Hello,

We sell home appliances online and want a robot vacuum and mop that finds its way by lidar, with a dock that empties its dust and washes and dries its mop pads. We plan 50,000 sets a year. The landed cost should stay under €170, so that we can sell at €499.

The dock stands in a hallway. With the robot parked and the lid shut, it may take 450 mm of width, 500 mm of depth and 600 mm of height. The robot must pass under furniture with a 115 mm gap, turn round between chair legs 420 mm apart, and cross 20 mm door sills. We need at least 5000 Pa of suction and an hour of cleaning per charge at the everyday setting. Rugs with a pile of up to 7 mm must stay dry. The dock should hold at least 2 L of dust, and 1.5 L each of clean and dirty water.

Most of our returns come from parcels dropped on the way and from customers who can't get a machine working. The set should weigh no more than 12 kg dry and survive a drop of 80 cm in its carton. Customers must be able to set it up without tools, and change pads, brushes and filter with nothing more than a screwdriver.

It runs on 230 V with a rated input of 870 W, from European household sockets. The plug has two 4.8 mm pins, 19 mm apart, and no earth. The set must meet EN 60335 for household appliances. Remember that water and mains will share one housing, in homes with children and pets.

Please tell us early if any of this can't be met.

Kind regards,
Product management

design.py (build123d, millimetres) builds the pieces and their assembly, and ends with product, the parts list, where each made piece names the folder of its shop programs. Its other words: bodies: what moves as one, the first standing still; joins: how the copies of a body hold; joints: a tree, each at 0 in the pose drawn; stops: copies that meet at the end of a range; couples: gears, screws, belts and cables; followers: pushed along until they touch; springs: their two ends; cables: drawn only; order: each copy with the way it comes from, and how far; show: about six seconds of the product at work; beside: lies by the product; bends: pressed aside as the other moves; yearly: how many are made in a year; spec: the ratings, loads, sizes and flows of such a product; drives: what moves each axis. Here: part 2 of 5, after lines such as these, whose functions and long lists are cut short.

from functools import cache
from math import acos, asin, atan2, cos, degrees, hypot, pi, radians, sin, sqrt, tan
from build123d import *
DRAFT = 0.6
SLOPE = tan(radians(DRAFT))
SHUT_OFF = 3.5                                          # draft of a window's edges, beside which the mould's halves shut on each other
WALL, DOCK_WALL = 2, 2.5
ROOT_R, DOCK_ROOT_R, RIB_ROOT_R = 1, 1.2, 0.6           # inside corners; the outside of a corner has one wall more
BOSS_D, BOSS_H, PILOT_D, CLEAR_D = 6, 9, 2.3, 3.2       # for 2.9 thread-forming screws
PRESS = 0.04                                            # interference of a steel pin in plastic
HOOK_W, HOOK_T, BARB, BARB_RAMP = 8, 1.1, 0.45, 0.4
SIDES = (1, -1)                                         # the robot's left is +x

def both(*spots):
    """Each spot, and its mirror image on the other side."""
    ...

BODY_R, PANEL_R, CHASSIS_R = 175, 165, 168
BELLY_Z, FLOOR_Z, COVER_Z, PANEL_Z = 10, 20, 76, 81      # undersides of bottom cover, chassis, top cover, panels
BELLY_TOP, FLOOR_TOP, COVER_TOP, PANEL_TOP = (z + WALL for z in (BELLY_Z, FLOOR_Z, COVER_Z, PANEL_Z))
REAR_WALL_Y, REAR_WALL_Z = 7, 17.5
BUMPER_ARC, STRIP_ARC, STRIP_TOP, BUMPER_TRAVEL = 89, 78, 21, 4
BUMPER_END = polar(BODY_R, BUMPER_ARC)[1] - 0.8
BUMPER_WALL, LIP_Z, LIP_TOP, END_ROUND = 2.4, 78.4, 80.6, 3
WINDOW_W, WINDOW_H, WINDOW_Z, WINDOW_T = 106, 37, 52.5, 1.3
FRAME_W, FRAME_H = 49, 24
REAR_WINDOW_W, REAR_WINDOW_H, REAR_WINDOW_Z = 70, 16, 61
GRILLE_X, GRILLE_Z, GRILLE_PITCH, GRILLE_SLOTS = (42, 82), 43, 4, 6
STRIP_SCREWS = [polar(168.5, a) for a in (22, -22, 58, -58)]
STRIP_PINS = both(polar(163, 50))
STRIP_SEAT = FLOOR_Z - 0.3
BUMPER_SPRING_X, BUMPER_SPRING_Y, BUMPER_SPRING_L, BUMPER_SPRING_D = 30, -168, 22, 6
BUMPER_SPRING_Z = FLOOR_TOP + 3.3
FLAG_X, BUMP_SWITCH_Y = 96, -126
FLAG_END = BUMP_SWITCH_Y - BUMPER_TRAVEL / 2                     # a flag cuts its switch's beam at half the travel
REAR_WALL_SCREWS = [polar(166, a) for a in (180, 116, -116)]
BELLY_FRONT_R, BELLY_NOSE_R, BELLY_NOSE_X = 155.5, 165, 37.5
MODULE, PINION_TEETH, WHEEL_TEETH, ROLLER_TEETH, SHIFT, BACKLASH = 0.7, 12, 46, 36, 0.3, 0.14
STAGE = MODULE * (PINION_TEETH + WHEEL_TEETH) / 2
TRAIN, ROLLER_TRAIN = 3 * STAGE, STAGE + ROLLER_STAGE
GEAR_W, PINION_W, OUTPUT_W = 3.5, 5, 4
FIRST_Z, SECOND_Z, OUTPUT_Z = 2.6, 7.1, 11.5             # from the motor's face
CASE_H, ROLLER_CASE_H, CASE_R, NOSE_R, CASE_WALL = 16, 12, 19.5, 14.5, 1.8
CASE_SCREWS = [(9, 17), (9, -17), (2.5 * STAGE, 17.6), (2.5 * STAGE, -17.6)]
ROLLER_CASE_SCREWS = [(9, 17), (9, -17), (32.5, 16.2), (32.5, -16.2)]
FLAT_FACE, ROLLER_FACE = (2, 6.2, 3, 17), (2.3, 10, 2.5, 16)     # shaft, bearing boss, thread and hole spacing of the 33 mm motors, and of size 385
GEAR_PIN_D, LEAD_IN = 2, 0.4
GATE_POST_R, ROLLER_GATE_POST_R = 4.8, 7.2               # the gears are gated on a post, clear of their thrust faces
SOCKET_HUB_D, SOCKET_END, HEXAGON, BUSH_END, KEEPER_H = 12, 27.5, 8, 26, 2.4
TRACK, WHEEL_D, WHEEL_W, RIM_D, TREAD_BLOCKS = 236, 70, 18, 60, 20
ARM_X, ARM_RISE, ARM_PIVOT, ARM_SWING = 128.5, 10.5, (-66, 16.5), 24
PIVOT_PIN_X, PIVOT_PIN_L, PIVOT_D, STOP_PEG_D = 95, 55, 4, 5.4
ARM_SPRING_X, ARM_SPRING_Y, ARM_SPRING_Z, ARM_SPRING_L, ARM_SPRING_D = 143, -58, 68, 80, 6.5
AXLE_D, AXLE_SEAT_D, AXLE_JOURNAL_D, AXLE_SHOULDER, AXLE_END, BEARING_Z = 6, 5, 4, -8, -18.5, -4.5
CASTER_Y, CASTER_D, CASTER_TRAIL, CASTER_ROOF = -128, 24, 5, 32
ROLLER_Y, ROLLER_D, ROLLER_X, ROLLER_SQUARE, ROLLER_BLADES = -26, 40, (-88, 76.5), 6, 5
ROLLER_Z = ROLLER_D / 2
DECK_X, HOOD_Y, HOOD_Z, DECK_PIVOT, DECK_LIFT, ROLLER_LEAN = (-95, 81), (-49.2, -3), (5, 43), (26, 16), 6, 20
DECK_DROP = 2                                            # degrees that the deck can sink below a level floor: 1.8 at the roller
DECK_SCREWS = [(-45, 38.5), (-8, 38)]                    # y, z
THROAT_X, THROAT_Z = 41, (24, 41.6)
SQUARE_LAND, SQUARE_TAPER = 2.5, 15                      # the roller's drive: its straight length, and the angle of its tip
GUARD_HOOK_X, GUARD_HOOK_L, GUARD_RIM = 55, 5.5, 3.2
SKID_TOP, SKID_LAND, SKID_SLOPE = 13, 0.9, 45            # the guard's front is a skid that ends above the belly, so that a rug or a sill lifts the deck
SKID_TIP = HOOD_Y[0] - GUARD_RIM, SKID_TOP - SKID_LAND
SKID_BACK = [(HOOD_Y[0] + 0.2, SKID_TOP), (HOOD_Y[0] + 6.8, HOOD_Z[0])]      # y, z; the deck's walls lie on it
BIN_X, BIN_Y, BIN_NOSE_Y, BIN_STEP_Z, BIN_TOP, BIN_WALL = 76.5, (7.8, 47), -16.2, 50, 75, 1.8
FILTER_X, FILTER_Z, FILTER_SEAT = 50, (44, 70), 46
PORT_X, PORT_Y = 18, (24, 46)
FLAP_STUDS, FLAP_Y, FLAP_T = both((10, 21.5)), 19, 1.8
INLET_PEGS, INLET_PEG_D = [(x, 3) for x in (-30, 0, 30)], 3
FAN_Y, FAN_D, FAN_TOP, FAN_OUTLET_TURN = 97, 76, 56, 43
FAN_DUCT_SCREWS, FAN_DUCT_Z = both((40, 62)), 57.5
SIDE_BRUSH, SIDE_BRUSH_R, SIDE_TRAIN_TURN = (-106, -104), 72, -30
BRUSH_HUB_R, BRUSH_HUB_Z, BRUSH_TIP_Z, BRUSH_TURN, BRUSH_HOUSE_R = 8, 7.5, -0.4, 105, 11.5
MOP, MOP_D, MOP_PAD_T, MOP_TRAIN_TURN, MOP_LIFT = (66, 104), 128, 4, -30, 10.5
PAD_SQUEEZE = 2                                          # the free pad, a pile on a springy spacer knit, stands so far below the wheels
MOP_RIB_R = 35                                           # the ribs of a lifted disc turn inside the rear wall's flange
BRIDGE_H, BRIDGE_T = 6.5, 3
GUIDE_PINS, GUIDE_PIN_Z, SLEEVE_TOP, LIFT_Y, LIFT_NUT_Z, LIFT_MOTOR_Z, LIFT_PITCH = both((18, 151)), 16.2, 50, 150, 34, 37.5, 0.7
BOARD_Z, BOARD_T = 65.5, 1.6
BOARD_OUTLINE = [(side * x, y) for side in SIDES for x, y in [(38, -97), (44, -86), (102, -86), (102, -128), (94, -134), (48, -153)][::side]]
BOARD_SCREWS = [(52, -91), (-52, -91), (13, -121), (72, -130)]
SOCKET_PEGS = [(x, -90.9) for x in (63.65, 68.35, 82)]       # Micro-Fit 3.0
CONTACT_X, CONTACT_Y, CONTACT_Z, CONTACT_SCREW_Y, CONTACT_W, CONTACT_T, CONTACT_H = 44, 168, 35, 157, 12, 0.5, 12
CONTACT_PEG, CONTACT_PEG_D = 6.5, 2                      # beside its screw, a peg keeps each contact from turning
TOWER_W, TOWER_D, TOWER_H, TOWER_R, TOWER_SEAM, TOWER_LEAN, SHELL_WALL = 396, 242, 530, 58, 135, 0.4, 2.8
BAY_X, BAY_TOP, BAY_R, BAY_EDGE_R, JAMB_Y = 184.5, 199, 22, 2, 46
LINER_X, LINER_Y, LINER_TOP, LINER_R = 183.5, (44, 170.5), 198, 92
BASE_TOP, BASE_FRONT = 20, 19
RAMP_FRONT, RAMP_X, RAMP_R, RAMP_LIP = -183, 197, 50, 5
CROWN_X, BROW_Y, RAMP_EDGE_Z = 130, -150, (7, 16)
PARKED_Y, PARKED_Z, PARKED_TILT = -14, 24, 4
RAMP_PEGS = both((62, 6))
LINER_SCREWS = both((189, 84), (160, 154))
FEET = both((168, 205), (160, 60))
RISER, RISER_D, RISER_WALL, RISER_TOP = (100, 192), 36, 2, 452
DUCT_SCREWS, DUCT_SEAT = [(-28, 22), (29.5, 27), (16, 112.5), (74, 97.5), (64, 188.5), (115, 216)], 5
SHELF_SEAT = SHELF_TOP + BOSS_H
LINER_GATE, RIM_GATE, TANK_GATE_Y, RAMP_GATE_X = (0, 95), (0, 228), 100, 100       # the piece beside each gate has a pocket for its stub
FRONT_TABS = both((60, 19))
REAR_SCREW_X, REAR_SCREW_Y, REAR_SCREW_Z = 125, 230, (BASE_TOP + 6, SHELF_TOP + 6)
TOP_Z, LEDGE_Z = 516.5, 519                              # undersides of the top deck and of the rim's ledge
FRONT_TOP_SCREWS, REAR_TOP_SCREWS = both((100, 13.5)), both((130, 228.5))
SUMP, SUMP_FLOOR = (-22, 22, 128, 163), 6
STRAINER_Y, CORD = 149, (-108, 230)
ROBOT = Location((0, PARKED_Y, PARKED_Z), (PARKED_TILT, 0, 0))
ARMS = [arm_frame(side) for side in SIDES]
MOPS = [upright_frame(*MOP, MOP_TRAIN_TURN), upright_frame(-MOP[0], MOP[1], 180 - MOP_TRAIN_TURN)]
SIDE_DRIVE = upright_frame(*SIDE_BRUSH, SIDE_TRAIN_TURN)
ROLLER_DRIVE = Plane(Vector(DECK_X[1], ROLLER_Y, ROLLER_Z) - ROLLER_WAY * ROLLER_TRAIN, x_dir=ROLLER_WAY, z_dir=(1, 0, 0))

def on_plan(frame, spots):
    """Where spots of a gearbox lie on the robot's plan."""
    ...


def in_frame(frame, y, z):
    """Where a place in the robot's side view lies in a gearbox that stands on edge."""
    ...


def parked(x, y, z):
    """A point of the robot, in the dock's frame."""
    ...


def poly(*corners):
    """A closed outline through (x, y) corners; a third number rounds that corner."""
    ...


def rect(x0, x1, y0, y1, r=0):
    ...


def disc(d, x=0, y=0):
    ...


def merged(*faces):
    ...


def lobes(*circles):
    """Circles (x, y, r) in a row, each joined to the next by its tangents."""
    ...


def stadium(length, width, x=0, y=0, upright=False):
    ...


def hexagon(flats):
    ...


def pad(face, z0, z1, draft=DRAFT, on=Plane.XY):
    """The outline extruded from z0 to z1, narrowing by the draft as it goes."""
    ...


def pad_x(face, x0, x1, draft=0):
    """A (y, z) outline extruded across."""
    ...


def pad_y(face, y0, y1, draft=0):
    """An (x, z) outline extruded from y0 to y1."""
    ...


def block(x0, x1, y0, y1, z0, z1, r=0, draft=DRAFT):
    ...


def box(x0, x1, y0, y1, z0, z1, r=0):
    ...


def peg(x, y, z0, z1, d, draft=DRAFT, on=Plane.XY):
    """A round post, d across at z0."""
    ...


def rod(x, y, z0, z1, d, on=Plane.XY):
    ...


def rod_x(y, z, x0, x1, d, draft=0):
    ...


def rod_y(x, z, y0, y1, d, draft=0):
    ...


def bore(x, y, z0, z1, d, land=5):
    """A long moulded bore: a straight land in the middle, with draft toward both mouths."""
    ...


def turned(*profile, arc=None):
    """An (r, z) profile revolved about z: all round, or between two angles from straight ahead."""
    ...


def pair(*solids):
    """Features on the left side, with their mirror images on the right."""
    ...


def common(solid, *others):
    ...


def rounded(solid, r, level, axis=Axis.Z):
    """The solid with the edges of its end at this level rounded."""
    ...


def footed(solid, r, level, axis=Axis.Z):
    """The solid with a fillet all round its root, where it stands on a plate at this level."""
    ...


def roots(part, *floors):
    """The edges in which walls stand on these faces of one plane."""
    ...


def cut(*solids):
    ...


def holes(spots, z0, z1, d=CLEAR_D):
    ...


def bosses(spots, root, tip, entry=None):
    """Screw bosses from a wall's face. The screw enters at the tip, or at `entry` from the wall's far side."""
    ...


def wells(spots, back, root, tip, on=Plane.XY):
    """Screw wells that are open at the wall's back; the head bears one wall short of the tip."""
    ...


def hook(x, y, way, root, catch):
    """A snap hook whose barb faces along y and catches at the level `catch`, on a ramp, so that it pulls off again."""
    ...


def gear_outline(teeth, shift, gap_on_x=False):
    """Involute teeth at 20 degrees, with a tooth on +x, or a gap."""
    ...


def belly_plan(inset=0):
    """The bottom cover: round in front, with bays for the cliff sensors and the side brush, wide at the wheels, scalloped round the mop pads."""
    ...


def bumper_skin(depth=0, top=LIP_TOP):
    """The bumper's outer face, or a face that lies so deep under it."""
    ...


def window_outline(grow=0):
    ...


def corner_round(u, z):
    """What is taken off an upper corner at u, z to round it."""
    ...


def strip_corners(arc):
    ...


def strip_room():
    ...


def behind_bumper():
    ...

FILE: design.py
def make_bumper():
    top_r = BODY_R - (LIP_TOP - BELLY_Z) * SLOPE
    inside = bumper_skin(BUMPER_WALL / 2)
    with BuildPart() as bumper:
        add(turned((BODY_R - BUMPER_WALL, BELLY_Z), (BODY_R, BELLY_Z), (top_r, LIP_TOP, 4.5), (PANEL_R + 1.2, LIP_TOP), (PANEL_R + 1.2, LIP_Z),
                   (top_r - BUMPER_WALL - 0.6, LIP_Z), (top_r - BUMPER_WALL + 0.025, LIP_Z - 0.6), arc=(-90, 90)))
        cut(strip_room(), behind_bumper(), pad_x(corner_round(BUMPER_END + 0.05, LIP_TOP + 0.05), -2 * BODY_R, 2 * BODY_R))
        # the window lies in a rebate
        cut(pad_y(window_outline(0.1), -BODY_R - 1, -150).cut(bumper_skin(WINDOW_T)), pad_y(window_outline(-3), -BODY_R - 1, -150))
        cut(rod_x(-17, 62, -BODY_R, -155, 9))       # for the wall sensor
        # bosses for the strip, seats for the springs, flags for the switches
        add([peg(x, y, STRIP_SEAT, STRIP_TOP + 8.5, BOSS_D - 0.4, -DRAFT) for x, y in STRIP_SCREWS])
        add([common(block(-1.3, 1.3, -BODY_R, -170, STRIP_TOP + 8.5, STRIP_TOP).rotate(Axis.Z, degrees(atan2(x, -y))), inside) for x, y in STRIP_SCREWS])
        cut(*[peg(x, y, STRIP_SEAT, STRIP_TOP + 9, PILOT_D + 0.1) for x, y in STRIP_SCREWS])
        add(pair(rod_y(BUMPER_SPRING_X, BUMPER_SPRING_Z, -171, BUMPER_SPRING_Y, BUMPER_SPRING_D), rod_y(BUMPER_SPRING_X, BUMPER_SPRING_Z, -171, BUMPER_SPRING_Y + 3, 4),
                 common(block(FLAG_X - 0.9, FLAG_X + 0.9, -150, FLAG_END, LIP_TOP - 0.6, BOARD_Z + 4.5), bumper_skin(2.3))))
    return bumper.part


def make_lower_strip():
    arc = STRIP_ARC - 0.1
    with BuildPart() as strip:
        add(turned((172.1, STRIP_TOP), (BODY_R - 0.1, STRIP_TOP), (BODY_R - 0.4, 14), (173.4, BELLY_Z), (172.3, BELLY_Z), (172.1, STRIP_SEAT), arc=(-arc, arc)))
        cut(*strip_corners(arc))
        # the flange runs under the chassis, and its pins in the chassis' slots
        add([turned((160, STRIP_SEAT - WALL), (172.5, STRIP_SEAT - WALL), (172.5, STRIP_SEAT), (160, STRIP_SEAT), arc=(-60, 60)),
             *[rod(x, y, STRIP_SEAT, FLOOR_TOP - 0.1, 4) for x, y in STRIP_PINS]])
        holes(STRIP_SCREWS, STRIP_SEAT - WALL, STRIP_SEAT)
        holes([(x, y - BUMPER_TRAVEL / 2) for x, y in on_plan(SIDE_DRIVE, CASE_SCREWS)], STRIP_SEAT - WALL, STRIP_SEAT, 11)
        holes([(SIDE_BRUSH[0], SIDE_BRUSH[1] - BUMPER_TRAVEL / 2)], STRIP_SEAT - WALL, STRIP_SEAT, 2 * BRUSH_HOUSE_R + BUMPER_TRAVEL + 1)
        cut(common(rod(0, 0, STRIP_SEAT - WALL, STRIP_SEAT, 2 * (BELLY_NOSE_R + BUMPER_TRAVEL) + 1), box(-BELLY_NOSE_X - 1, BELLY_NOSE_X + 1, -BODY_R, 0, 0, FLOOR_Z)))
    return strip.part


def make_front_window():
    frame = lambda grow: rect(-FRAME_W / 2 - grow, FRAME_W / 2 + grow, WINDOW_Z - FRAME_H / 2 - grow, WINDOW_Z + FRAME_H / 2 + grow, 2 + grow)
    with BuildPart() as window:
        add(common(pad_y(window_outline(), -BODY_R - 1, -150), bumper_skin()))
        cut(bumper_skin(WINDOW_T), pad_y(frame(0.5), -BODY_R - 1, -150).cut(pad_y(frame(-0.5), -BODY_R - 1, -150), bumper_skin(0.3)))
    return window.part


def rear_skin(depth=0):
    return peg(0, 0, COVER_Z, REAR_WALL_Z, 2 * (BODY_R - depth))


def rear_window_outline(grow=0):
    return stadium(REAR_WINDOW_W + 2 * grow, REAR_WINDOW_H + 2 * grow, 0, REAR_WINDOW_Z)


def rear_openings():
    """Grilles for exhaust and speaker, the charging windows, the docking window"""
    grille = [rect(*GRILLE_X, GRILLE_Z + k * GRILLE_PITCH, GRILLE_Z + k * GRILLE_PITCH + 2) for k in range(GRILLE_SLOTS)]
    charging = rect(CONTACT_X - 7.5, CONTACT_X + 7.5, FLOOR_TOP + 0.5, CONTACT_Z + 2, 1)
    return [*pair(*[pad_y(opening, 140, BODY_R + 1) for opening in (*grille, charging)]), pad_y(rear_window_outline(-2.5), 140, BODY_R + 1)]


def make_rear_wall():
    low_r = BODY_R - (COVER_Z - REAR_WALL_Z) * SLOPE
    start = degrees(asin(REAR_WALL_Y / BODY_R)) + 90
    with BuildPart() as wall:
        add(turned((160, REAR_WALL_Z), (low_r, REAR_WALL_Z, 2), (BODY_R, COVER_Z), (BODY_R - 2.3, COVER_Z), (low_r - 2.3, FLOOR_Z), (160, FLOOR_Z), arc=(start, 360 - start)))
        cut(*pair(box(140, 168.4, 0, 22, REAR_WALL_Z, FLOOR_Z)), pad(belly_plan(-0.4), REAR_WALL_Z, FLOOR_Z, 0))
        holes(REAR_WALL_SCREWS, REAR_WALL_Z, FLOOR_Z)
        cut(*rear_openings(), pad_y(rear_window_outline(0.1), 160, BODY_R + 1).cut(rear_skin(WINDOW_T)))
    return wall.part


def make_rear_window():
    with BuildPart() as window:
        add(common(pad_y(rear_window_outline(), 160, BODY_R + 1), rear_skin()))
        cut(rear_skin(WINDOW_T))
    return window.part


# ======== Robot: gears and gearboxes, greased for life (z = 0 is the motor's face)

def motor_screws(face):
    return [(0, way * face[3] / 2) for way in SIDES]


def pinion_for(face):
    with BuildPart() as pinion:
        extrude(gear_outline(PINION_TEETH, SHIFT), amount=PINION_W - 0.4)
        cut(rod(0, 0, 0, PINION_W, face[0] - PRESS))
    return pinion.part


def make_motor_pinion():
    return pinion_for(FLAT_FACE)


def make_roller_pinion():
    return pinion_for(ROLLER_FACE)


def web_relief(teeth, hub_r, z0, z1):
    """The ring that is cored out of a wheel's face, between its hub and its rim."""
    rim_r = MODULE * teeth / 2 - 3
    return turned((hub_r, z0), (rim_r, z0), (rim_r - 0.3, z1), (hub_r + 0.3, z1))


@cache
def compound_gear():
    with BuildPart() as gear:
        extrude(gear_outline(WHEEL_TEETH, -SHIFT, gap_on_x=True), amount=GEAR_W)
        add(pad(gear_outline(PINION_TEETH, SHIFT), GEAR_W, GEAR_W + PINION_W, 0))
        cut(web_relief(WHEEL_TEETH, 3, 0, 1.5), rod(0, 0, 0, GEAR_W + PINION_W, GEAR_PIN_D + 0.12))
        add(rod(GATE_POST_R, 0, 0, 1.5, 2.2))
    return gear.part


def make_first_gear():
    return compound_gear()


def make_second_gear():
    """The first gear's shape in nylon, so that unlike plastics run on each other."""
    with BuildPart() as gear:
        add(compound_gear())
        cut(rod(0, 0, 0, GEAR_W + PINION_W, GEAR_PIN_D + 0.16))
    return gear.part


def make_wheel_gear():
    with BuildPart() as gear:
        extrude(gear_outline(WHEEL_TEETH, -SHIFT, gap_on_x=True), amount=OUTPUT_W)
        cut(web_relief(WHEEL_TEETH, 5, 0, 1.8), rod(0, 0, 0, OUTPUT_W, AXLE_SEAT_D - PRESS))
    return gear.part


def make_socket_gear():
    """The output of the mops and the side brush: a hexagon socket, and a pilot for a centre screw with a pocket for its head."""
    end, floor = SOCKET_END - OUTPUT_Z, OUTPUT_W + 0.5
    shoulder, tail = SECOND_Z - 0.3 - OUTPUT_Z, WALL + 1 - OUTPUT_Z
    with BuildPart() as gear:
        extrude(gear_outline(WHEEL_TEETH, -SHIFT, gap_on_x=True), amount=OUTPUT_W)
        add([peg(0, 0, OUTPUT_W, end, SOCKET_HUB_D), rod(0, 0, OUTPUT_W, OUTPUT_W + 0.4, SOCKET_HUB_D + 3), peg(0, 0, 0, shoulder, 6.8), peg(0, 0, shoulder, tail, 5)])
        cut(web_relief(WHEEL_TEETH, 6, 0, 1.8), pad(hexagon(HEXAGON + 0.3), end, floor), rod(0, 0, floor - KEEPER_H, floor, 6), bore(0, 0, tail, floor - KEEPER_H, PILOT_D, 3))
    return gear.part


def make_roller_gear():
    """Its hub runs in the gear case and ends in a square drive: a straight land carries the torque, and the tip tapers so that the roller tilts off it."""
    square, shoulder = [way * ROLLER_SQUARE / 2 for way in (-1, 1, -1, 1)], -6.8
    with BuildPart() as gear:
        extrude(gear_outline(ROLLER_TEETH, -SHIFT, gap_on_x=True), amount=OUTPUT_W)
        add([peg(0, 0, 0, shoulder, 10), rod(0, 0, 0, -0.4, 13), box(*square, shoulder, shoulder - SQUARE_LAND, 1), block(*square, shoulder - SQUARE_LAND, -12.3, 1, SQUARE_TAPER)])
        cut(web_relief(ROLLER_TEETH, 5, OUTPUT_W, 2.2), peg(0, 0, OUTPUT_W, -5, 5.6), peg(0, 0, -5, -10.5, 2.4))
        add(rod(ROLLER_GATE_POST_R, 0, 2.2, OUTPUT_W, 2.2))
    return gear.part


def case_plan(inset=0, roller=False):
    last = (ROLLER_TRAIN, 0, 16 - inset) if roller else (TRAIN, 0, CASE_R - inset)
    return lobes((0, 0, NOSE_R - inset), (STAGE, 0, CASE_R - inset), last)


def cover_plan(roller=False):
    return merged(case_plan(0, roller), *[disc(6.8, x, y) for x, y in (ROLLER_CASE_SCREWS if roller else CASE_SCREWS)])


def add_gear_case(extras=(), roller=False):
    """A tub with the motor's holes, screw bosses and seats for the gear pins."""
    height, screws, face = (ROLLER_CASE_H, ROLLER_CASE_SCREWS, ROLLER_FACE) if roller else (CASE_H, CASE_SCREWS, FLAT_FACE)
    pins = [(STAGE, FIRST_Z - 0.2)] + ([] if roller else [(2 * STAGE, SECOND_Z - 0.15)])
    add([rounded(pad(case_plan(0, roller), height, 0), ROOT_R + CASE_WALL, 0), *[peg(x, y, height, 0, 6.8) for x, y in screws], *extras])
    cut(rounded(pad(case_plan(CASE_WALL, roller), height, WALL), ROOT_R, WALL))
    add([peg(x, 0, top, WALL, 5.4, -DRAFT) for x, top in pins])
    add([peg(x, y, height, WALL, BOSS_D, -DRAFT) for x, y in screws])
    cut(*[peg(x, y, height, height - BOSS_H - 0.7, PILOT_D + 0.1) for x, y in screws], *[peg(x, y, 0, height - BOSS_H - 2, 3.2) for x, y in screws])
    cut(rod(0, 0, 0, WALL, face[1] + 0.1), *[rod(x, 0, 1, top, GEAR_PIN_D - PRESS / 2) for x, top in pins], *[rod(x, y, 0, WALL, face[2] + 0.2) for x, y in motor_screws(face)])


def lead_in(x, mouth, d, on=Plane.XY):
    """A chamfer at the mouth of a cover's bore."""
    return peg(x, 0, mouth, mouth + LEAD_IN + 0.2, d + 2 * LEAD_IN, 45, on)


def add_gear_cover(on=Plane.XY):
    """A cover's screw holes, and its seats for the two gear pins; the first is a slot, for the scatter of their distance."""
    tops = [(STAGE, FIRST_Z + GEAR_W + PINION_W + 0.2), (2 * STAGE, SECOND_Z + GEAR_W + PINION_W + 0.2)]
    add([peg(x, 0, top, CASE_H, 5.4, -DRAFT, on) for x, top in tops])
    seats = [stadium(GEAR_PIN_D + 0.36, GEAR_PIN_D + 0.06, STAGE), disc(GEAR_PIN_D + 0.06, 2 * STAGE)]
    cut(*[pad(seat, top, CASE_H + 1.1, 0, on) for seat, (_, top) in zip(seats, tops)], *[rod(x, y, CASE_H, CASE_H + WALL, CLEAR_D, on) for x, y in CASE_SCREWS])
    cut(*[lead_in(x, top, GEAR_PIN_D + 0.06, on) for x, top in tops])


def add_output_bush(on=Plane.XY):
    add(peg(TRAIN, 0, CASE_H + WALL, BUSH_END, 16.2, on=on))
    cut(peg(TRAIN, 0, CASE_H, BUSH_END, SOCKET_HUB_D + 0.22, on=on), lead_in(TRAIN, CASE_H, SOCKET_HUB_D + 0.22, on))


def make_gear_case():
    """For both mops and the side brush."""
    with BuildPart() as case:
        add_gear_case()
        add(peg(TRAIN, 0, SECOND_Z - 0.5, WALL, 8.4, -DRAFT))
        cut(peg(TRAIN, 0, SECOND_Z, WALL, 5.2))
    return case.part


def make_side_gear_cover():
    with BuildPart() as cover:
        add(pad(cover_plan(), CASE_H, CASE_H + WALL, 0))
        add_gear_cover()
        add_output_bush()
    return cover.part


@cache
def make_left_swing_arm():
    """A wheel's gear case, with its pivot boss, its spring lug and its bearing's seat."""
    pivot, eye = in_frame(ARMS[0], *ARM_PIVOT), in_frame(ARMS[0], ARM_SPRING_Y - 3.5, ARM_SPRING_Z)
    with BuildPart() as arm:
        add_gear_case([pad(lobes((3, 0, 13), (*pivot, 3.9)), CASE_H, CASE_H - 3), pad(lobes((0, 0, 1.5), (*pivot, 1.5)), CASE_H, 0),
                       pad(lobes((*in_frame(ARMS[0], ARM_SPRING_Y - 7, 52), 7), (*eye, 3.5)), CASE_H, CASE_H - 3), peg(*pivot, CASE_H, -6, 8.4), rod(*pivot, CASE_H, CASE_H + WALL, 8.4),
                       footed(peg(TRAIN, 0, 0, -6, 19.4), ROOT_R, 0)])
        cut(bore(*pivot, -6, CASE_H + WALL, PIVOT_D - PRESS, 3), rod(*eye, 0, CASE_H, 2.4),
            peg(TRAIN, 0, BEARING_Z, WALL, 15 - 2 * PRESS, -0.52), rod(TRAIN, 0, -6, BEARING_Z, 12.4),
            peg(TRAIN, 0, WALL, WALL - 0.4, 15.8, 45))      # BEARING 696: it goes in from inside, against a lip
    return arm.part


def make_right_swing_arm():
    with BuildPart() as arm:
        add(make_left_swing_arm())
        mirror(about=Plane.XZ, mode=Mode.REPLACE)
    return arm.part


def make_arm_cover():
    """It carries the axle's outer bush, and the peg that ends the arm's swing."""
    with BuildPart() as cover:
        add([pad(cover_plan(), CASE_H, CASE_H + WALL, 0), rod(TRAIN, 0, CASE_H - 0.3, CASE_H + WALL + 1, 8),
             peg(2 * STAGE, 0, CASE_H + WALL, 28, STOP_PEG_D + 0.08)])
        add_gear_cover()
        cut(rod(TRAIN, 0, CASE_H - 1, CASE_H + 4, AXLE_JOURNAL_D + 0.15), lead_in(TRAIN, CASE_H - 0.3, AXLE_JOURNAL_D + 0.15))
    return cover.part


def axle_profile():
    seat, body, journal, gear_end = AXLE_SEAT_D / 2, AXLE_D / 2, AXLE_JOURNAL_D / 2, OUTPUT_Z + OUTPUT_W
    return [(0, AXLE_END), (seat - 0.4, AXLE_END), (seat, AXLE_END + 0.4), (seat, AXLE_SHOULDER), (body - 0.3, AXLE_SHOULDER), (body, AXLE_SHOULDER + 0.5),
            (body, OUTPUT_Z), (seat, OUTPUT_Z), (seat, gear_end - 0.4), (journal, gear_end), (journal, CASE_H + 2.6), (journal - 0.4, CASE_H + 3), (0, CASE_H + 3)]


def make_wheel_axle():
    """Both 5 mm seats are knurled; the 6 mm body takes a 696 bearing."""
    with BuildPart() as axle:
        with BuildSketch(Plane.XZ):
            Polygon(*axle_profile(), align=None)
        revolve(axis=Axis.Z)
    return axle.part


WHEEL_Z = TRACK / 2 - ARM_X     # the wheel's middle, in its gearbox's frame


@cache
def make_wheel_hub():
    back, front, rim = WHEEL_Z - WHEEL_W / 2, WHEEL_Z + WHEEL_W / 2, RIM_D / 2
    with BuildPart() as hub:
        add(turned((0, back), (rim - 0.2, back), (rim, front), (rim - 1.8, front), (rim - 2.1, back + WALL), (4.9, back + WALL), (4.7, AXLE_SHOULDER), (0, AXLE_SHOULDER)))
        add([block(4, rim - 1, -0.7, 0.7, back + WALL, back + 8).rotate(Axis.Z, 60 * k) for k in range(6)])
        cut(bore(0, 0, back, AXLE_SHOULDER, AXLE_SEAT_D - PRESS, 6))
    return hub.part

def make_tyre():
    """Two staggered rows of tread blocks."""
    step, r = 360 / TREAD_BLOCKS, WHEEL_D / 2
    with BuildPart() as tyre:
        for way in SIDES:
            grooves = [block(r - 2, r + 2, -1.7, 1.7, WHEEL_Z, WHEEL_Z + way * WHEEL_W, draft=-1).rotate(Axis.Z, step * (k + (way > 0) / 2) + 3) for k in range(TREAD_BLOCKS)]
            add(peg(0, 0, WHEEL_Z, WHEEL_Z + way * WHEEL_W / 2, WHEEL_D, 1).cut(*grooves))
        cut(peg(0, 0, WHEEL_Z + WHEEL_W / 2, WHEEL_Z - WHEEL_W / 2, RIM_D, degrees(atan2(0.2, WHEEL_W))))
    return tyre.part


def make_caster_fork():
    axle_z = CASTER_D / 2
    with BuildPart() as fork:
        add(turned((18, 14.4), (22, 14.4), (22, 16), (19.8, 16), (19.5, 27, 3), (4.3, 27), (4.1, CASTER_ROOF - 0.1), (0, CASTER_ROOF - 0.1), (0, 25), (17.7, 25, 1.4)))
        cheek = common(block(7.6, 10.2, -14, 14, 25, 7), pad_x(lobes((CASTER_TRAIL, axle_z, 3.8), (1, 25, 11)), 0, 20))
        add(pair(cheek))
        cut(rod(0, 0, 26.2, CASTER_ROOF, PIVOT_D - PRESS), rod_x(CASTER_TRAIL, axle_z, -12, 12, 3 - PRESS))
    return fork.part


def make_caster_wheel():
    r = CASTER_D / 2
    with BuildPart() as wheel:
        half = [(1.6, 7.3), (3.3, 7.3), (3.5, 1, ROOT_R), (r - 2.4, 1, ROOT_R), (r - 2.2, 4), (r - 2.1, 6.8), (r - 0.9, 6.8)]
        add(turned(*half, (r + 0.03, 0, 10), *[(x, -z, *corner) for x, z, *corner in half[::-1]]))
    return wheel.part


# ======== Robot: roller deck

def deck_arm_plan():
    """The side view of an arm from the hood to the deck's pivot; its lower edge comes to rest on the bottom cover when the deck has sunk."""
    edge = [(y, BELLY_TOP + (DECK_PIVOT[0] - y) * tan(radians(DECK_DROP))) for y in (-14, 16)]
    return merged(poly(*edge, (DECK_PIVOT[0], DECK_PIVOT[1] - 3), (DECK_PIVOT[0], DECK_PIVOT[1] + 3), (-14, 30)), disc(7, *DECK_PIVOT))


def throat(grow=0):
    return rect(-THROAT_X - grow, THROAT_X + grow, THROAT_Z[0] - grow, THROAT_Z[1] + grow, 4 + grow)


def throat_way():
    return pad_y(throat(-1.7), 1.5, HOOD_Y[1] - 3, DRAFT)


def make_brush_deck():
    (x0, x1), (front, rear), (low, top) = DECK_X, HOOD_Y, HOOD_Z
    catch, front_catch, lip = low + GUARD_HOOK_L, SKID_TOP + GUARD_HOOK_L, SKID_TOP - 1.2
    with BuildPart() as deck:
        add(pad_x(poly((front - 0.9, SKID_TOP), *SKID_BACK, (rear + 0.9, low), (rear + 0.8, catch), (rear, catch), (rear - 0.35, top), (front + 0.35, top, 22.8),
                       (front, front_catch), (front - 0.8, front_catch)), x0, x1))
        add(pad_x(lobes((*DECK_SCREWS[0], BOSS_D / 2), (DECK_SCREWS[0][0] + 0.4, 30, BOSS_D / 2 + 0.6)), x1, x1 - 9.5))
        cut(common(pad_x(poly((front + 1.8, lip), (front, lip), (front, low), (rear - 1.8, low), (rear - 2.2, top - WALL), (front + 2.2, top - WALL, 20.9)), x0, x1),
                   block(x0 + 2.3, x1 - 2.1, -60, 10, low, top)))
        y, z = DECK_SCREWS[1]
        add(pad_x(poly((y - 3.1, top - 1), (y - 3, z - 3, 2.8), (rear - 1, z - 3), (rear - 1, top - 1)), x1 - 1, x1 - 9.5))
        add([pad_y(throat(), rear - 1, 1.5, DRAFT), common(pad_x(deck_arm_plan(), x0, x0 + 2.5), pad_y(poly((x0, low), (x0 + 2.2, low), (x0 + 2.2, DECK_PIVOT[1]), (x0 + 1.9, top), (x0, top)), -60, 60)), rod_x(*DECK_PIVOT, x0, x0 - 5, PIVOT_D)])
        cut(throat_way(), rod_x(ROLLER_Y, ROLLER_Z, x1 - 4, x1, 14.3),
            box(x0, x0 + 4, ROLLER_Y - 5.1, ROLLER_Y + 5.1, low, ROLLER_Z + 5.1), *[rod_x(y, z, x1, x1 - 8.3, PILOT_D) for y, z in DECK_SCREWS])
    return deck.part


def make_roller_gear_case():
    inside, outside = (in_frame(ROLLER_DRIVE, *spot) for spot in DECK_SCREWS)
    with BuildPart() as case:
        add_gear_case([peg(*outside, ROLLER_CASE_H, 0, 9.2), peg(ROLLER_TRAIN, 0, 0, -4, 14.1)], roller=True)
        cut(peg(*outside, ROLLER_CASE_H, WALL, 6.3), peg(ROLLER_TRAIN, 0, WALL, -4, 10.2), *[rod(*spot, 0, WALL, CLEAR_D) for spot in (inside, outside)])
    return case.part


def make_roller_gear_cover():
    """It is also the deck's left arm."""
    top = ROLLER_CASE_H + WALL
    with BuildPart() as cover:
        arm = pad_x(deck_arm_plan(), DECK_X[1] + ROLLER_CASE_H, DECK_X[1] + top).moved(ROLLER_DRIVE.location.inverse())
        add([pad(cover_plan(roller=True), ROLLER_CASE_H, top, 0), arm, rod(*in_frame(ROLLER_DRIVE, *DECK_PIVOT), top, top + 5, PIVOT_D),
             rod(STAGE, 0, ROLLER_CASE_H - 0.8, ROLLER_CASE_H, 5.4), peg(ROLLER_TRAIN + 4, 0, ROLLER_CASE_H, FIRST_Z + OUTPUT_W + 0.2, 3.4)])
        cut(rod(STAGE, 0, 0, ROLLER_CASE_H + 1.1, GEAR_PIN_D + 0.05), lead_in(STAGE, ROLLER_CASE_H - 0.8, GEAR_PIN_D + 0.05))
        holes(ROLLER_CASE_SCREWS, ROLLER_CASE_H, top)
    return cover.part


GUARD_HOOKS = both((GUARD_HOOK_X, HOOD_Y[0] - 0.95, 1, SKID_TOP), (GUARD_HOOK_X, HOOD_Y[1] + 0.95, -1, HOOD_Z[0]))      # x, y, the way that the barb faces, root


def guard_hook_room(x, y, root):
    return block(x - HOOK_W / 2, x + HOOK_W / 2, y - 4, y + 4, root, root + GUARD_HOOK_L + 4)


def guard_windows():
    """Under the barbs."""
    return [block(x - HOOK_W / 2, x + HOOK_W / 2, y - way * 0.06, y + way * 2, root, 0, draft=-1) for x, y, way, root in GUARD_HOOKS]


def skid_face(z):
    """The place on the skid's underside at this height, in the side view."""
    return SKID_TIP[0] + (SKID_TIP[1] - z) / tan(radians(SKID_SLOPE)), z


def make_roller_guard():
    (x0, x1), rear, top = DECK_X, HOOD_Y[1] + GUARD_RIM, HOOD_Z[0]
    with BuildPart() as guard:
        add(pad_x(poly(skid_face(top), skid_face(top - WALL), (rear, top - WALL), (rear, top)), x0, x1))
        add(common(pad_x(poly(skid_face(top), SKID_TIP, (SKID_TIP[0], SKID_TOP), *SKID_BACK), x0, x1), block(x0, x1, -60, rear, top, SKID_TOP)))
        cut(box(ROLLER_X[0] - 1, ROLLER_X[1] + 0.5, ROLLER_Y - 14.2, ROLLER_Y + 14.2, 0, top, 1), *guard_windows())
        add([common(hook(x, y, way, root, root + GUARD_HOOK_L + 0.03), guard_hook_room(x, y, root)) for x, y, way, root in GUARD_HOOKS])
        add(block(x0, x0 + 2.3, ROLLER_Y - 4.8, ROLLER_Y + 4.8, top, ROLLER_Z - 5.05))
    return guard.part


ROLLER_L, CORE_D = ROLLER_X[1] - ROLLER_X[0], 23        # the roller's pieces start at its bush end


@cache
def make_roller_core():
    socket = ROLLER_SQUARE / 2 + 0.15
    with BuildPart() as core:
        add(peg(0, 0, 0, ROLLER_L, CORE_D))
        cut(peg(0, 0, 0, ROLLER_L - 1.8, CORE_D - 3.6))
        add(peg(0, 0, ROLLER_L - 1, ROLLER_L - 11, 11.4))
        cut(block(-socket, socket, -socket, socket, ROLLER_L, ROLLER_L - 9.2, 0.6))
    return core.part


def make_roller_blades():
    """A rubber sleeve with chevron blades, which the floating deck's weight bends on the floor."""
    tip, middle = ROLLER_D / 2 - 0.02, ROLLER_L / 2
    section = poly((9, -1.2), (tip, -0.6), (tip, 0.6), (9, 1.2))
    with BuildPart() as sleeve:
        stations = [section.rotate(Axis.Z, turn).moved(Pos(0, 0, z)).outer_wire() for z, turn in ((4, 0), (middle, 12), (ROLLER_L - 2, 0))]
        add(rod(0, 0, 1, ROLLER_L - 1, CORE_D + 2.4))
        add([Solid.make_loft(stations, ruled=True).rotate(Axis.Z, 360 * k / ROLLER_BLADES) for k in range(ROLLER_BLADES)])
        cut(peg(0, 0, 0, ROLLER_L, CORE_D - 0.5))
    return sleeve.part


def make_roller_plug():
    bore = CORE_D / 2 - 1.8
    with BuildPart() as plug:
        add(turned((1.5 - PRESS / 2, -2), (13, -2), (13, 0), (bore + 0.02, 0), (bore - 0.04, 5.6), (bore - 0.4, 6), (bore - 1.6, 6), (bore - 1.7, 0), (3.3, 0), (3.2, 7), (1.5 - PRESS / 2, 7)))
    return plug.part


def make_roller_bush():
    with BuildPart() as bush:
        add([rod(0, 0, -4.2, -2.3, 20), box(-5, 5, -5, 5, -7, -4.2, 1)])
        cut(rod(0, 0, -7, 0, 3.15))
    return bush.part


def make_throat_boot():
    start, knee, end = HOOD_Y[1], 2.5, BIN_Y[0] + 0.5
    with BuildPart() as boot:
        add([pad_y(throat(1.15), start, knee), pad_y(throat(1.15), knee, end, 22)])
        cut(pad_y(throat(-0.4), start, knee), pad_y(throat(-0.4), knee, end, 22))
    return boot.part


# ======== Robot: bin and air path

def bin_shape(inset=0):
    """A tub, and a nose that lies over the roller's hump."""
    low = block(-BIN_X + inset, BIN_X - inset, BIN_Y[0] - 0.3 + inset, BIN_Y[1] - inset, BIN_TOP, FLOOR_TOP + inset, 4 - inset)
    return [low, block(-BIN_X + inset, BIN_X - inset, BIN_NOSE_Y + inset, 30, BIN_TOP, BIN_STEP_Z + inset, 4 - inset)]


def filter_flange(grow=0):
    return rect(-FILTER_X - 1.5 - grow, FILTER_X + 1.5 + grow, FILTER_Z[0] - 1.5 - grow, FILTER_Z[1] + 1.5 + grow, 3.5 + grow)


def make_dust_bin():
    with BuildPart() as tub:
        add(bin_shape())
        cut(*[room.chamfer(ROOT_R, None, room.edges().group_by(Axis.Z)[0]) for room in bin_shape(BIN_WALL)])
        cut(pad_y(throat(-3.8), 5, 12), pad_y(rect(-FILTER_X, FILTER_X, *FILTER_Z, 2), 42, 50),
            box(-PORT_X + 3, PORT_X - 3, PORT_Y[0] + 2, PORT_Y[1] - 4, FLOOR_Z, 30, 3))
        cut(pad_y(filter_flange(0.2), FILTER_SEAT, 50))
        holes(FLAP_STUDS, FLOOR_Z, FLOOR_TOP + BIN_WALL, 2.5)
        add([rod(x, y, BIN_STEP_Z + BIN_WALL, BIN_STEP_Z + BIN_WALL + 3, INLET_PEG_D) for x, y in INLET_PEGS])
    return tub.part


def make_bin_cover():
    """Welded on; with two finger dips, by which the bin is lifted out."""
    plan = lambda inset: rect(-BIN_X + inset, BIN_X - inset, BIN_NOSE_Y + inset, BIN_Y[1] - inset, 4.2 - inset)
    with BuildPart() as cover:
        add([pad(plan(0), BIN_TOP, BIN_TOP + BIN_WALL, 0), pad(plan(BIN_WALL + 0.1), BIN_TOP, BIN_TOP - 3)])
        cut(pad(plan(BIN_WALL + 1.3), BIN_TOP, BIN_TOP - 3, 0))
        add(pair(block(8, 32, 0, 28, BIN_TOP, BIN_TOP - 11, 7, 3)))
        cut(*pair(block(9.5, 30.5, 1.5, 26.5, BIN_TOP + BIN_WALL, BIN_TOP - 9.4, 5.5, 3)))
    return cover.part


def make_emptying_flap():
    """It lies shut under the bin's port until the dock's suction bends it down at its groove; two barbs pull through the bin's floor."""
    barb = turned((0, 0), (1.3, 0), (1.3, BIN_WALL), (1.75, BIN_WALL), (0.9, BIN_WALL + 2.4), (0, BIN_WALL + 2.4))
    with BuildPart() as flap:
        with BuildSketch():
            add(rect(-PORT_X + 0.7, PORT_X - 0.7, FLAP_Y - 0.6, PORT_Y[1] - 2, 2))
        extrude(amount=-FLAP_T)
        cut(box(-PORT_X, PORT_X, PORT_Y[0] + 0.2, PORT_Y[0] + 2, -FLAP_T, -0.7))
        add([barb.moved(Pos(x, y)) for x, y in FLAP_STUDS])
    return flap.part


def make_inlet_flap():
    """It hangs from pegs on the bin's step and lies shut behind the inlet, until suction bends it in."""
    wall = lambda z: BIN_Y[0] - 0.3 + BIN_WALL + (BIN_TOP - z) * SLOPE
    step, low, half = BIN_STEP_Z + BIN_WALL, THROAT_Z[0] + 1.5, THROAT_X - 1
    with BuildPart() as flap:
        add(pad_x(poly((-2, step), (wall(step), step), (wall(low), low), (wall(low) + 0.6, low), (wall(step) + 0.6, step + WALL), (-2, step + WALL)), -half, half))
        holes(INLET_PEGS, step, step + WALL, INLET_PEG_D - 0.4)
    return flap.part


def make_filter_seal():
    with BuildPart() as seal:
        with BuildSketch():
            RectangleRounded(2 * FILTER_X + 10, FILTER_Z[1] - FILTER_Z[0] + 7, 3)
            RectangleRounded(2 * FILTER_X - 2, FILTER_Z[1] - FILTER_Z[0] - 1, 2, mode=Mode.SUBTRACT)
        extrude(amount=2)
    return seal.part


FAN_DUCT_Y = BIN_Y[1] + 1.3


def make_fan_duct():
    """From the filter to the fan's eye."""
    mouth, back, end, roof, wall = FAN_DUCT_Y, FAN_DUCT_Y + 8.5, FAN_Y + 24, COVER_Z - 0.6, 1.8
    plenum = lambda inset: rect(-55.5 + inset, 55.5 - inset, 40.2 + inset, roof - inset, 4 - inset)
    tunnel = lambda inset: rect(-26 + inset, 26 - inset, FAN_DUCT_Z - 0.7 + inset, roof - 0.3 - inset, 5 - inset)
    with BuildPart() as duct:
        neck = rounded(pad_y(tunnel(0), mouth + 1, end, DRAFT), ROOT_R + wall, end, Axis.Y)
        add([rounded(pad_y(plenum(0), mouth, back, 1), ROOT_R + wall, back, Axis.Y), neck, common(footed(neck, ROOT_R, back, Axis.Y), pad_y(plenum(3), back, end)),
             *pair(footed(pad(poly((24, mouth + 5), (45, mouth + 5), (44.5, 67, 4), (24, 67)), FAN_DUCT_Z, FAN_DUCT_Z + WALL, 0), ROOT_R, back, Axis.Y))])
        cut(rounded(pad_y(plenum(2.2), mouth, back - wall, 1), ROOT_R, back - wall, Axis.Y),
            rounded(pad_y(tunnel(wall), mouth + 1, end - wall, DRAFT), ROOT_R, end - wall, Axis.Y), rod(0, FAN_Y, 50, 62, 30))
        holes(FAN_DUCT_SCREWS, FAN_DUCT_Z, FAN_DUCT_Z + WALL)
    return duct.part


def make_fan_seal():
    with BuildPart() as seal:
        with BuildSketch():
            Circle(20)
            Circle(15, mode=Mode.SUBTRACT)
        extrude(amount=1.75)
    return seal.part


def make_exhaust_duct():
    """It pushes over the fan's nozzle and leads to the grille, which keeps it on; z runs with the air."""
    with BuildPart() as duct:
        add(block(-13.65, 13.65, -8.65, 8.65, 0, 36, 3.65))
        cut(block(-12.05, 12.05, -7.05, 7.05, 0, 36, 2.05))
    return duct.part


# ======== Robot: side brush and mops

STEM_TOP = FLOOR_TOP + WALL     # the floor of each output gear's socket


def hexagon_stem(root):
    return pad(hexagon(HEXAGON + 0.2), root, STEM_TOP)


def brush_slope(thick, above=0):
    """A layer on the two slopes along which the side brush's arms run to the floor."""
    half = [(BRUSH_HUB_R + 1, BRUSH_HUB_Z), (SIDE_BRUSH_R + 1, BRUSH_TIP_Z)]
    under = [(-x, z) for x, z in half[::-1]] + half
    return pad_y(poly(*[(x, z + above) for x, z in under], *[(x, z + above + thick) for x, z in under[::-1]]), -12, 12)


def make_side_brush():
    """One soft moulding: a hub, and two arms with three bristle fingers each, whose tips press on the floor and pass the body's side."""
    hub_top, fork = BRUSH_HUB_Z + 5, 32
    fingers = merged(*[lobes((fork, 0, 1.3), (fork + (SIDE_BRUSH_R - fork - 0.6) * cos(radians(a)), (SIDE_BRUSH_R - fork - 0.6) * sin(radians(a)), 0.6)) for a in (-7, 0, 7)])
    arm = [common(pad(lobes((5, 0, 3), (fork + 1, 0, 2)), -2, hub_top, 0), brush_slope(2.4)), common(pad(fingers, -2, hub_top, 0), brush_slope(1.3))]
    with BuildPart() as brush:
        add([peg(0, 0, BRUSH_HUB_Z, hub_top, 2 * BRUSH_HUB_R, 3), hexagon_stem(hub_top), rod(0, 0, STEM_TOP, STEM_TOP + KEEPER_H, 5.7)])
        add([solid.rotate(Axis.Z, turn) for solid in arm for turn in (BRUSH_TURN, BRUSH_TURN + 180)])
        cut(peg(0, 0, BRUSH_HUB_Z, STEM_TOP - 1.5, 6.1), rod(0, 0, 0, STEM_TOP + KEEPER_H, CLEAR_D))
    return brush.part


def make_mop_carrier():
    """The cover of both mop gearboxes, and the channel bridge that lifts them; it grips each gear case in a collar."""
    z0, z1, top = FLOOR_TOP, FLOOR_TOP + WALL, FLOOR_TOP + BRIDGE_H
    guide = GUIDE_PINS[0]
    with BuildPart() as carrier:
        bridge = pad(lobes((*MOP, 9), (51, 132, 7.5), (*guide, 6.5), (0, LIFT_Y, 9.5)), z0, top)
        collar = pad((disc(2 * CASE_R + 5.6, TRAIN) & rect(TRAIN - 6, 2 * TRAIN, -30, 30)).faces()[0], CASE_H + WALL, CASE_H + WALL - BRIDGE_H, on=MOPS[0])
        add([*[pad(cover_plan(), CASE_H, CASE_H + WALL, 0, mop) for mop in MOPS], *pair(bridge, collar)])
        channel = lobes((58, 119, 6), (51, 132, 5.2), (*guide, 3.6), (3, LIFT_Y, 6)).cut(disc(2 * CASE_R + 4.6, *MOP)).faces()[0]
        cut(*pair(pad(case_plan(-0.1), CASE_H, CASE_H - BRIDGE_H, -DRAFT, MOPS[0]), pad(channel, z0 + BRIDGE_T, top, -DRAFT)))
        add([*pair(peg(*guide, z1, SLEEVE_TOP, 8.6, 1)), peg(0, LIFT_Y, z1, LIFT_MOTOR_Z, 17)])
        cut(peg(0, LIFT_Y, z0, LIFT_MOTOR_Z - 1.5, 13.4), rod(0, LIFT_Y, z0, LIFT_MOTOR_Z, 4.6), *pair(rod(4.5, LIFT_Y, z0, LIFT_MOTOR_Z, 1.8), bore(*guide, z0, SLEEVE_TOP, PIVOT_D + 0.16)))
        for mop in MOPS:
            add_gear_cover(mop)
            add_output_bush(mop)
    return carrier.part


def make_mop_disc():
    """Its underside carries hook tape for the pad; a magnet in the stem holds on to a steel screw in the socket's floor."""
    top, r = MOP_PAD_T + WALL, MOP_D / 2 - 5
    with BuildPart() as holder:
        add(turned((0, MOP_PAD_T), (r, MOP_PAD_T), (r, top, 0.8), (0, top)))
        add([hexagon_stem(top + 3), peg(0, 0, top, top + 3, 10.4, 10)])
        add([pad_y(poly((4, top), (MOP_RIB_R, top), (MOP_RIB_R, top + 0.6), (4, top + 3)), -0.7, 0.7).rotate(Axis.Z, 60 * k) for k in range(6)])
        cut(peg(0, 0, MOP_PAD_T, STEM_TOP - 4.5, 5), rod(0, 0, STEM_TOP - 3, STEM_TOP, 6.1))
    return holder.part


def make_mop_pad():
    with BuildPart() as cloth:
        with BuildSketch():
            Circle(MOP_D / 2)
            Circle(18, mode=Mode.SUBTRACT)
        extrude(amount=MOP_PAD_T + PAD_SQUEEZE)
    return cloth.part


def make_felt_seal():
    with BuildPart() as felt:
        with BuildSketch():
            Circle(9)
            Circle(SOCKET_HUB_D / 2 - 0.1, mode=Mode.SUBTRACT)
        extrude(amount=1)
    return felt.part


def make_battery_pad():
    with BuildPart() as foam:
        with BuildSketch():
            RectangleRounded(110, 28, 2)
        extrude(amount=1.5)
    return foam.part


def bent_strip(points, thickness, radius, width):
    """A strip of that width whose inner face follows (y, z) points, with round bends; it lies on their left."""
    path = [Vector(y, z) for y, z in points]
    normals = [(b - a).normalized().rotate(Axis.Z, 90) for a, b in zip(path, path[1:])]
    shifts = [normals[0], *[(a + b) / (1 + a.dot(b)) for a, b in zip(normals, normals[1:])], normals[-1]]
    lefts = [None, *[a.cross(b).Z > 0 for a, b in zip(normals, normals[1:])], None]
    near = [(p.X, p.Y, 0 if left is None else radius + thickness * left) for p, left in zip(path, lefts)]
    far = [(p.X + s.X * thickness, p.Y + s.Y * thickness, 0 if left is None else radius + thickness * (not left)) for p, s, left in zip(path, shifts, lefts)]
    return pad_x(poly(*near, *far[::-1]), -width / 2, width / 2)


CONTACT_TAIL, CONTACT_BEND = 7, 1


def make_charging_contact():
    """The origin is under its screw hole."""
    reach = CONTACT_Y - CONTACT_SCREW_Y
    with BuildPart() as contact:
        add(bent_strip([(-CONTACT_TAIL, 0), (reach, 0), (reach, -CONTACT_H)], CONTACT_T, CONTACT_BEND, CONTACT_W))
        holes([(0, 0)], 0, CONTACT_T)
        holes([(0, CONTACT_PEG)], 0, CONTACT_T, CONTACT_PEG_D + 0.1)
    return contact.part


def make_main_board():
    with BuildPart() as board:
        with BuildSketch():
            Polygon(*BOARD_OUTLINE, align=None)
            with Locations(*BOARD_SCREWS):
                Circle(CLEAR_D / 2, mode=Mode.SUBTRACT)
            with Locations(*SOCKET_PEGS):
                Circle(1.5, mode=Mode.SUBTRACT)
        extrude(amount=BOARD_T, dir=(0, 0, 1))
    return board.part


# ======== Dock: shells, base and bay

def tower_plan(inset):
    """Widest at the seam, from which both shells have their draft."""
    x, r = TOWER_W / 2 - inset, TOWER_R - inset
    half = [(x - TOWER_SEAM * SLOPE, inset, r), (x, TOWER_SEAM, 0), (x - (TOWER_D - TOWER_SEAM) * SLOPE, TOWER_D - inset, r)]
    return poly(*half, *[(-x, y, r) for x, y, r in half[::-1]])


def lean(z):
    return z * tan(radians(TOWER_LEAN))


def tower(inset=0, z0=0, z1=TOWER_H):
    return pad(tower_plan(inset + lean(z0)), z0, z1, TOWER_LEAN)


def bay(grow=0, y1=JAMB_Y):
    x, r = BAY_X + grow, BAY_R + grow
    return pad_y(poly((-x, -40), (x, -40), (x, BAY_TOP + grow, r), (-x, BAY_TOP + grow, r)), -1, y1, DRAFT)


def add_top_lugs(spots, wall_y):
    """Lugs inside a shell's top edge, on which the top deck is screwed down."""
    for x, y in spots:
        way = 1 if y > wall_y else -1
        add(pad_y(rect(x - 2.8, x + 2.8, TOP_Z - 10, TOP_Z - 0.08), y + way * 2.8, wall_y, -DRAFT))
    holes(spots, TOP_Z - 10.5, TOP_Z + 1, PILOT_D)


def make_front_shell():
    with BuildPart() as shell:
        add(common(tower(), box(-TOWER_W, TOWER_W, -1, TOWER_SEAM - 0.25, 0, TOWER_H)))
        cut(bay(0, JAMB_Y + 1))
        fillet([e for e in shell.edges() if 1 < e.center().Z < BAY_TOP + 1 and e.bounding_box().max.Y < JAMB_Y - 8], BAY_EDGE_R)
        cut(tower(SHELL_WALL).cut(bay(2.2)))
        # rebate for the rear shell's tongue, tabs over the shelf, lugs for the top deck
        cut(common(tower(SHELL_WALL / 2), box(-TOWER_W, TOWER_W, TOWER_SEAM - 2.9, TOWER_D, 0, TOWER_H)))
        add([pad_y(rect(x - 7, x + 7, SHELF_SEAT + 0.05, SHELF_SEAT + 2.45), y + 5, lean(SHELF_SEAT) + 1.5, -DRAFT) for x, y in FRONT_TABS])
        holes(FRONT_TABS, SHELF_SEAT - 1, SHELF_SEAT + 3)
        add_top_lugs(FRONT_TOP_SCREWS, lean(TOP_Z) + SHELL_WALL - 0.5)
    return shell.part


def rear_face(z):
    return TOWER_D - lean(z)


def make_rear_shell():
    with BuildPart() as shell:
        add(common(tower(), box(-TOWER_W, TOWER_W, TOWER_SEAM + 0.25, TOWER_D + 1, 0, TOWER_H)))
        add(tower(SHELL_WALL / 2 + 0.1) & box(-TOWER_W, TOWER_W, TOWER_SEAM - 2.6, TOWER_SEAM + 1, 0, TOWER_H))
        cut(tower(SHELL_WALL))
        # vents for the suction motor and the dryer, the cord's hole, screw wells
        cut(*[pad_y(rect(x, x + 3, 225, 285), 225, TOWER_D + 1) for x in range(-56, 120, 8)], rod_y(*CORD, 225, TOWER_D + 1, 12))
        for z in REAR_SCREW_Z:
            wells(both((REAR_SCREW_X, z)), -TOWER_D, 1 - rear_face(z), -REAR_SCREW_Y, Plane.XZ)
        add_top_lugs(REAR_TOP_SCREWS, rear_face(TOP_Z) - SHELL_WALL + 0.5)
    return shell.part


def add_rear_bosses(plate_top, z):
    """Bosses that lie along y, each on a rib, for the rear shell's screws."""
    add(pair(rod_y(REAR_SCREW_X, z, REAR_SCREW_Y, REAR_SCREW_Y - 9.5, BOSS_D, -DRAFT),
             box(REAR_SCREW_X - 1, REAR_SCREW_X + 1, REAR_SCREW_Y - 9.5, REAR_SCREW_Y, plate_top, z - 2)))
    cut(*pair(rod_y(REAR_SCREW_X, z, REAR_SCREW_Y, REAR_SCREW_Y - 8.4, PILOT_D)))


def base_plan(inset=0):
    """Inside the shells, between the jambs, and on into the ramp round the dust port."""
    with BuildSketch() as plan:
        add(tower_plan(SHELL_WALL + 0.4 + inset))
        add(rect(-TOWER_W, TOWER_W, -1, JAMB_Y + 1 + inset), mode=Mode.SUBTRACT)
        add([rect(-LINER_X + inset, LINER_X - inset, BASE_FRONT + inset, 60), rect(-36 + inset, 36 - inset, inset, 40, 4 - inset)])
    return plan.face()


DOCK_PORT = parked(0, sum(PORT_Y) / 2, BELLY_Z)
PORT_TOP = PARKED_Z + 6


def dock_port(grow=0):
    half = (PORT_Y[1] - PORT_Y[0]) / 2 + grow
    return rect(-PORT_X - grow, PORT_X + grow, DOCK_PORT[1] - half, DOCK_PORT[1] + half, 3 + grow)


def duct_plan(grow=0):
    return merged(rect(-21 - grow, 21 + grow, 7.5 - grow, 34, 5 + grow), lobes((0, 34, 20.5 + grow), (*RISER, 20.5 + grow)))


def sump_plan(grow=0):
    x0, x1, y0, y1 = SUMP
    return rect(x0 - grow, x1 + grow, y0 - grow, y1 + grow, 8 + grow)


def ramp_gate_notch():
    """In the foot of the base's front wall, for the stub of the ramp's gate."""
    return block(RAMP_GATE_X - 7, RAMP_GATE_X + 7, BASE_FRONT - 1, BASE_FRONT + 5, 0, DOCK_WALL, draft=SHUT_OFF)


def make_dock_base():
    under, pocket = BASE_TOP - DOCK_WALL, SUMP_FLOOR - WALL - 0.5
    with BuildPart() as base:
        add(pad(base_plan(), 0, BASE_TOP, 1))
        cut(pad(base_plan(DOCK_WALL), 0, under, 1))
        # ribs, and the dust duct from the port to the riser
        ribs = [block(-193, 193, y, y + 1.6, under, 3) for y in (76, 130, 176)] + [block(x, x + 1.6, 20.5, 237.5, under, 3) for x in (-110, -45, 135)]
        add([*ribs, pad(duct_plan(2.2), under, WALL)])
        cut(pad(duct_plan(0.2), 0, under))
        # a pocket for the wash tray's sump
        add(rounded(pad(sump_plan(WALL + 0.5 + DOCK_WALL), under, pocket - DOCK_WALL, 1), DOCK_ROOT_R + DOCK_WALL, pocket - DOCK_WALL))
        fillet(roots(base.part, *base.faces().filter_by(Plane.XY).filter_by_position(Axis.Z, under - 0.01, under + 0.01)), DOCK_ROOT_R)
        cut(footed(rounded(pad(sump_plan(WALL + 0.5), BASE_TOP, pocket, 1), DOCK_ROOT_R, pocket), DOCK_ROOT_R + DOCK_WALL, BASE_TOP))
        # posts for the feet, collars for the port and the riser
        add([peg(x, y, 3, under, 12, -1) for x, y in FEET])
        cut(*[peg(x, y, 5, BASE_TOP, 8, -1) for x, y in FEET])
        add([footed(collar, DOCK_ROOT_R, BASE_TOP) for collar in (pad(dock_port(2.2), BASE_TOP, PORT_TOP), peg(*RISER, BASE_TOP, BASE_TOP + 14, RISER_D + 4.6))])
        cut(pad(dock_port(), under, PORT_TOP), rod(*RISER, under, BASE_TOP + 1, RISER_D - 2 * RISER_WALL), peg(*RISER, BASE_TOP, BASE_TOP + 14, RISER_D + 0.06, -DRAFT))
        # lugs and pegs for the ramp, stops for the wash tray, screw bosses
        add([*[pad(lobes((x, y, 7), (x, BASE_FRONT - 5.5, 7)), 0, DOCK_WALL, 0) for x, y in RAMP_PEGS], *[peg(x, y, DOCK_WALL, 13, 8, 1) for x, y in RAMP_PEGS],
             *pair(box(MOP[0] + 71, MOP[0] + 73, 75, 105, BASE_TOP, BASE_TOP + 3))])
        cut(*[peg(x, y, 0, 11.5, 4.6, 1) for x, y in RAMP_PEGS], ramp_gate_notch())
        bosses(DUCT_SCREWS, under, DUCT_SEAT)
        bosses(LINER_SCREWS, under, under - 6.5, entry=BASE_TOP)
        add_rear_bosses(BASE_TOP, REAR_SCREW_Z[0])
    return base.part


def make_duct_cover():
    """Screwed on, so that a clog can be cleared; the suction draws its lip into the duct."""
    plan = duct_plan(2.2)
    ears = [lobes((x, y, 5.2), (*tuple(plan.closest_points(Vertex(x, y, 0))[0])[:2], 5.2)) for x, y in DUCT_SCREWS]
    with BuildPart() as cover:
        add([pad(merged(plan, *ears), 0, WALL, 0), pad(duct_plan(0.05), WALL, WALL + 1.5, 0)])
        cut(pad(duct_plan(-1.2), WALL, WALL + 1.5, 0))
        wells(DUCT_SCREWS, 0, WALL, DUCT_SEAT)
    return cover.part


def robot_floor(above=0, depth=60):
    """What lies over the plane on which the parked robot stands."""
    return box(-200, 200, -250, 250, above, above + depth).moved(ROBOT)


def make_port_gasket():
    """A sleeve on the port, with a thin flared lip that the robot's belly bends."""
    with BuildPart() as gasket:
        add([pad(dock_port(3.6), PORT_TOP - 6, PORT_TOP + 1, 0), pad(dock_port(3.6), PORT_TOP + 1, PORT_TOP + 12, -12)])
        cut(pad(dock_port(2.2 - (PORT_TOP - 6 - BASE_TOP) * SLOPE - 0.4), PORT_TOP - 6, PORT_TOP), pad(dock_port(0.6), PORT_TOP, PORT_TOP + 1, 0),
            pad(dock_port(2.7), PORT_TOP + 1, PORT_TOP + 12, -12), robot_floor(BELLY_Z + 0.5))
    return gasket.part


def ramp_plan(inset=0):
    half = [(RAMP_X - inset, RAMP_FRONT + inset, RAMP_R - inset), (LINER_X - inset, BASE_FRONT - 0.3 - inset, 0)]
    notch = rect(-36.4 - inset, 36.4 + inset, -0.4 - inset, 40, 4)
    return poly(*half, *[(-x, y, r) for x, y, r in half[::-1]]).cut(notch).faces()[0]


def parked_floor(y):
    return PARKED_Z + (y - PARKED_Y) * tan(radians(PARKED_TILT))

def ramp_section(x, fall, above):
    """The ramp in side view: a short climb, a round brow, and the plane on which the robot parks; `fall` is 0 in the middle and 1 at the edge."""
    heights = [parked_floor(y) + fall * (edge - parked_floor(y)) for y, edge in zip((BROW_Y, BASE_FRONT), RAMP_EDGE_Z)]
    lip, brow, end = (Vector(x, y, z + above) for y, z in zip((RAMP_FRONT, BROW_Y, BASE_FRONT), (RAMP_LIP, *heights)))
    start, before, after = brow + (lip - brow) * 1.1, brow + (lip - brow) * 0.15, brow + (end - brow) * 0.03
    corners = [after, end, Vector(x, end.Y, -5), Vector(x, start.Y, -5), start, before]
    return Wire([*[Edge.make_line(a, b) for a, b in zip(corners, corners[1:])], Edge.make_bezier(before, brow, after)])


def under_ramp(above=0):
    """What lies under the ramp's face, whose shoulders curve down to its sides."""
    shoulder = Solid.make_loft([ramp_section(CROWN_X + (RAMP_X + 1 - CROWN_X) * u, u * u, above) for u in (0, 0.5, 1)])
    return Solid.extrude(Face(ramp_section(-CROWN_X, 0, above)), (2 * CROWN_X, 0, 0)).fuse(*pair(shoulder)).solids()[0]
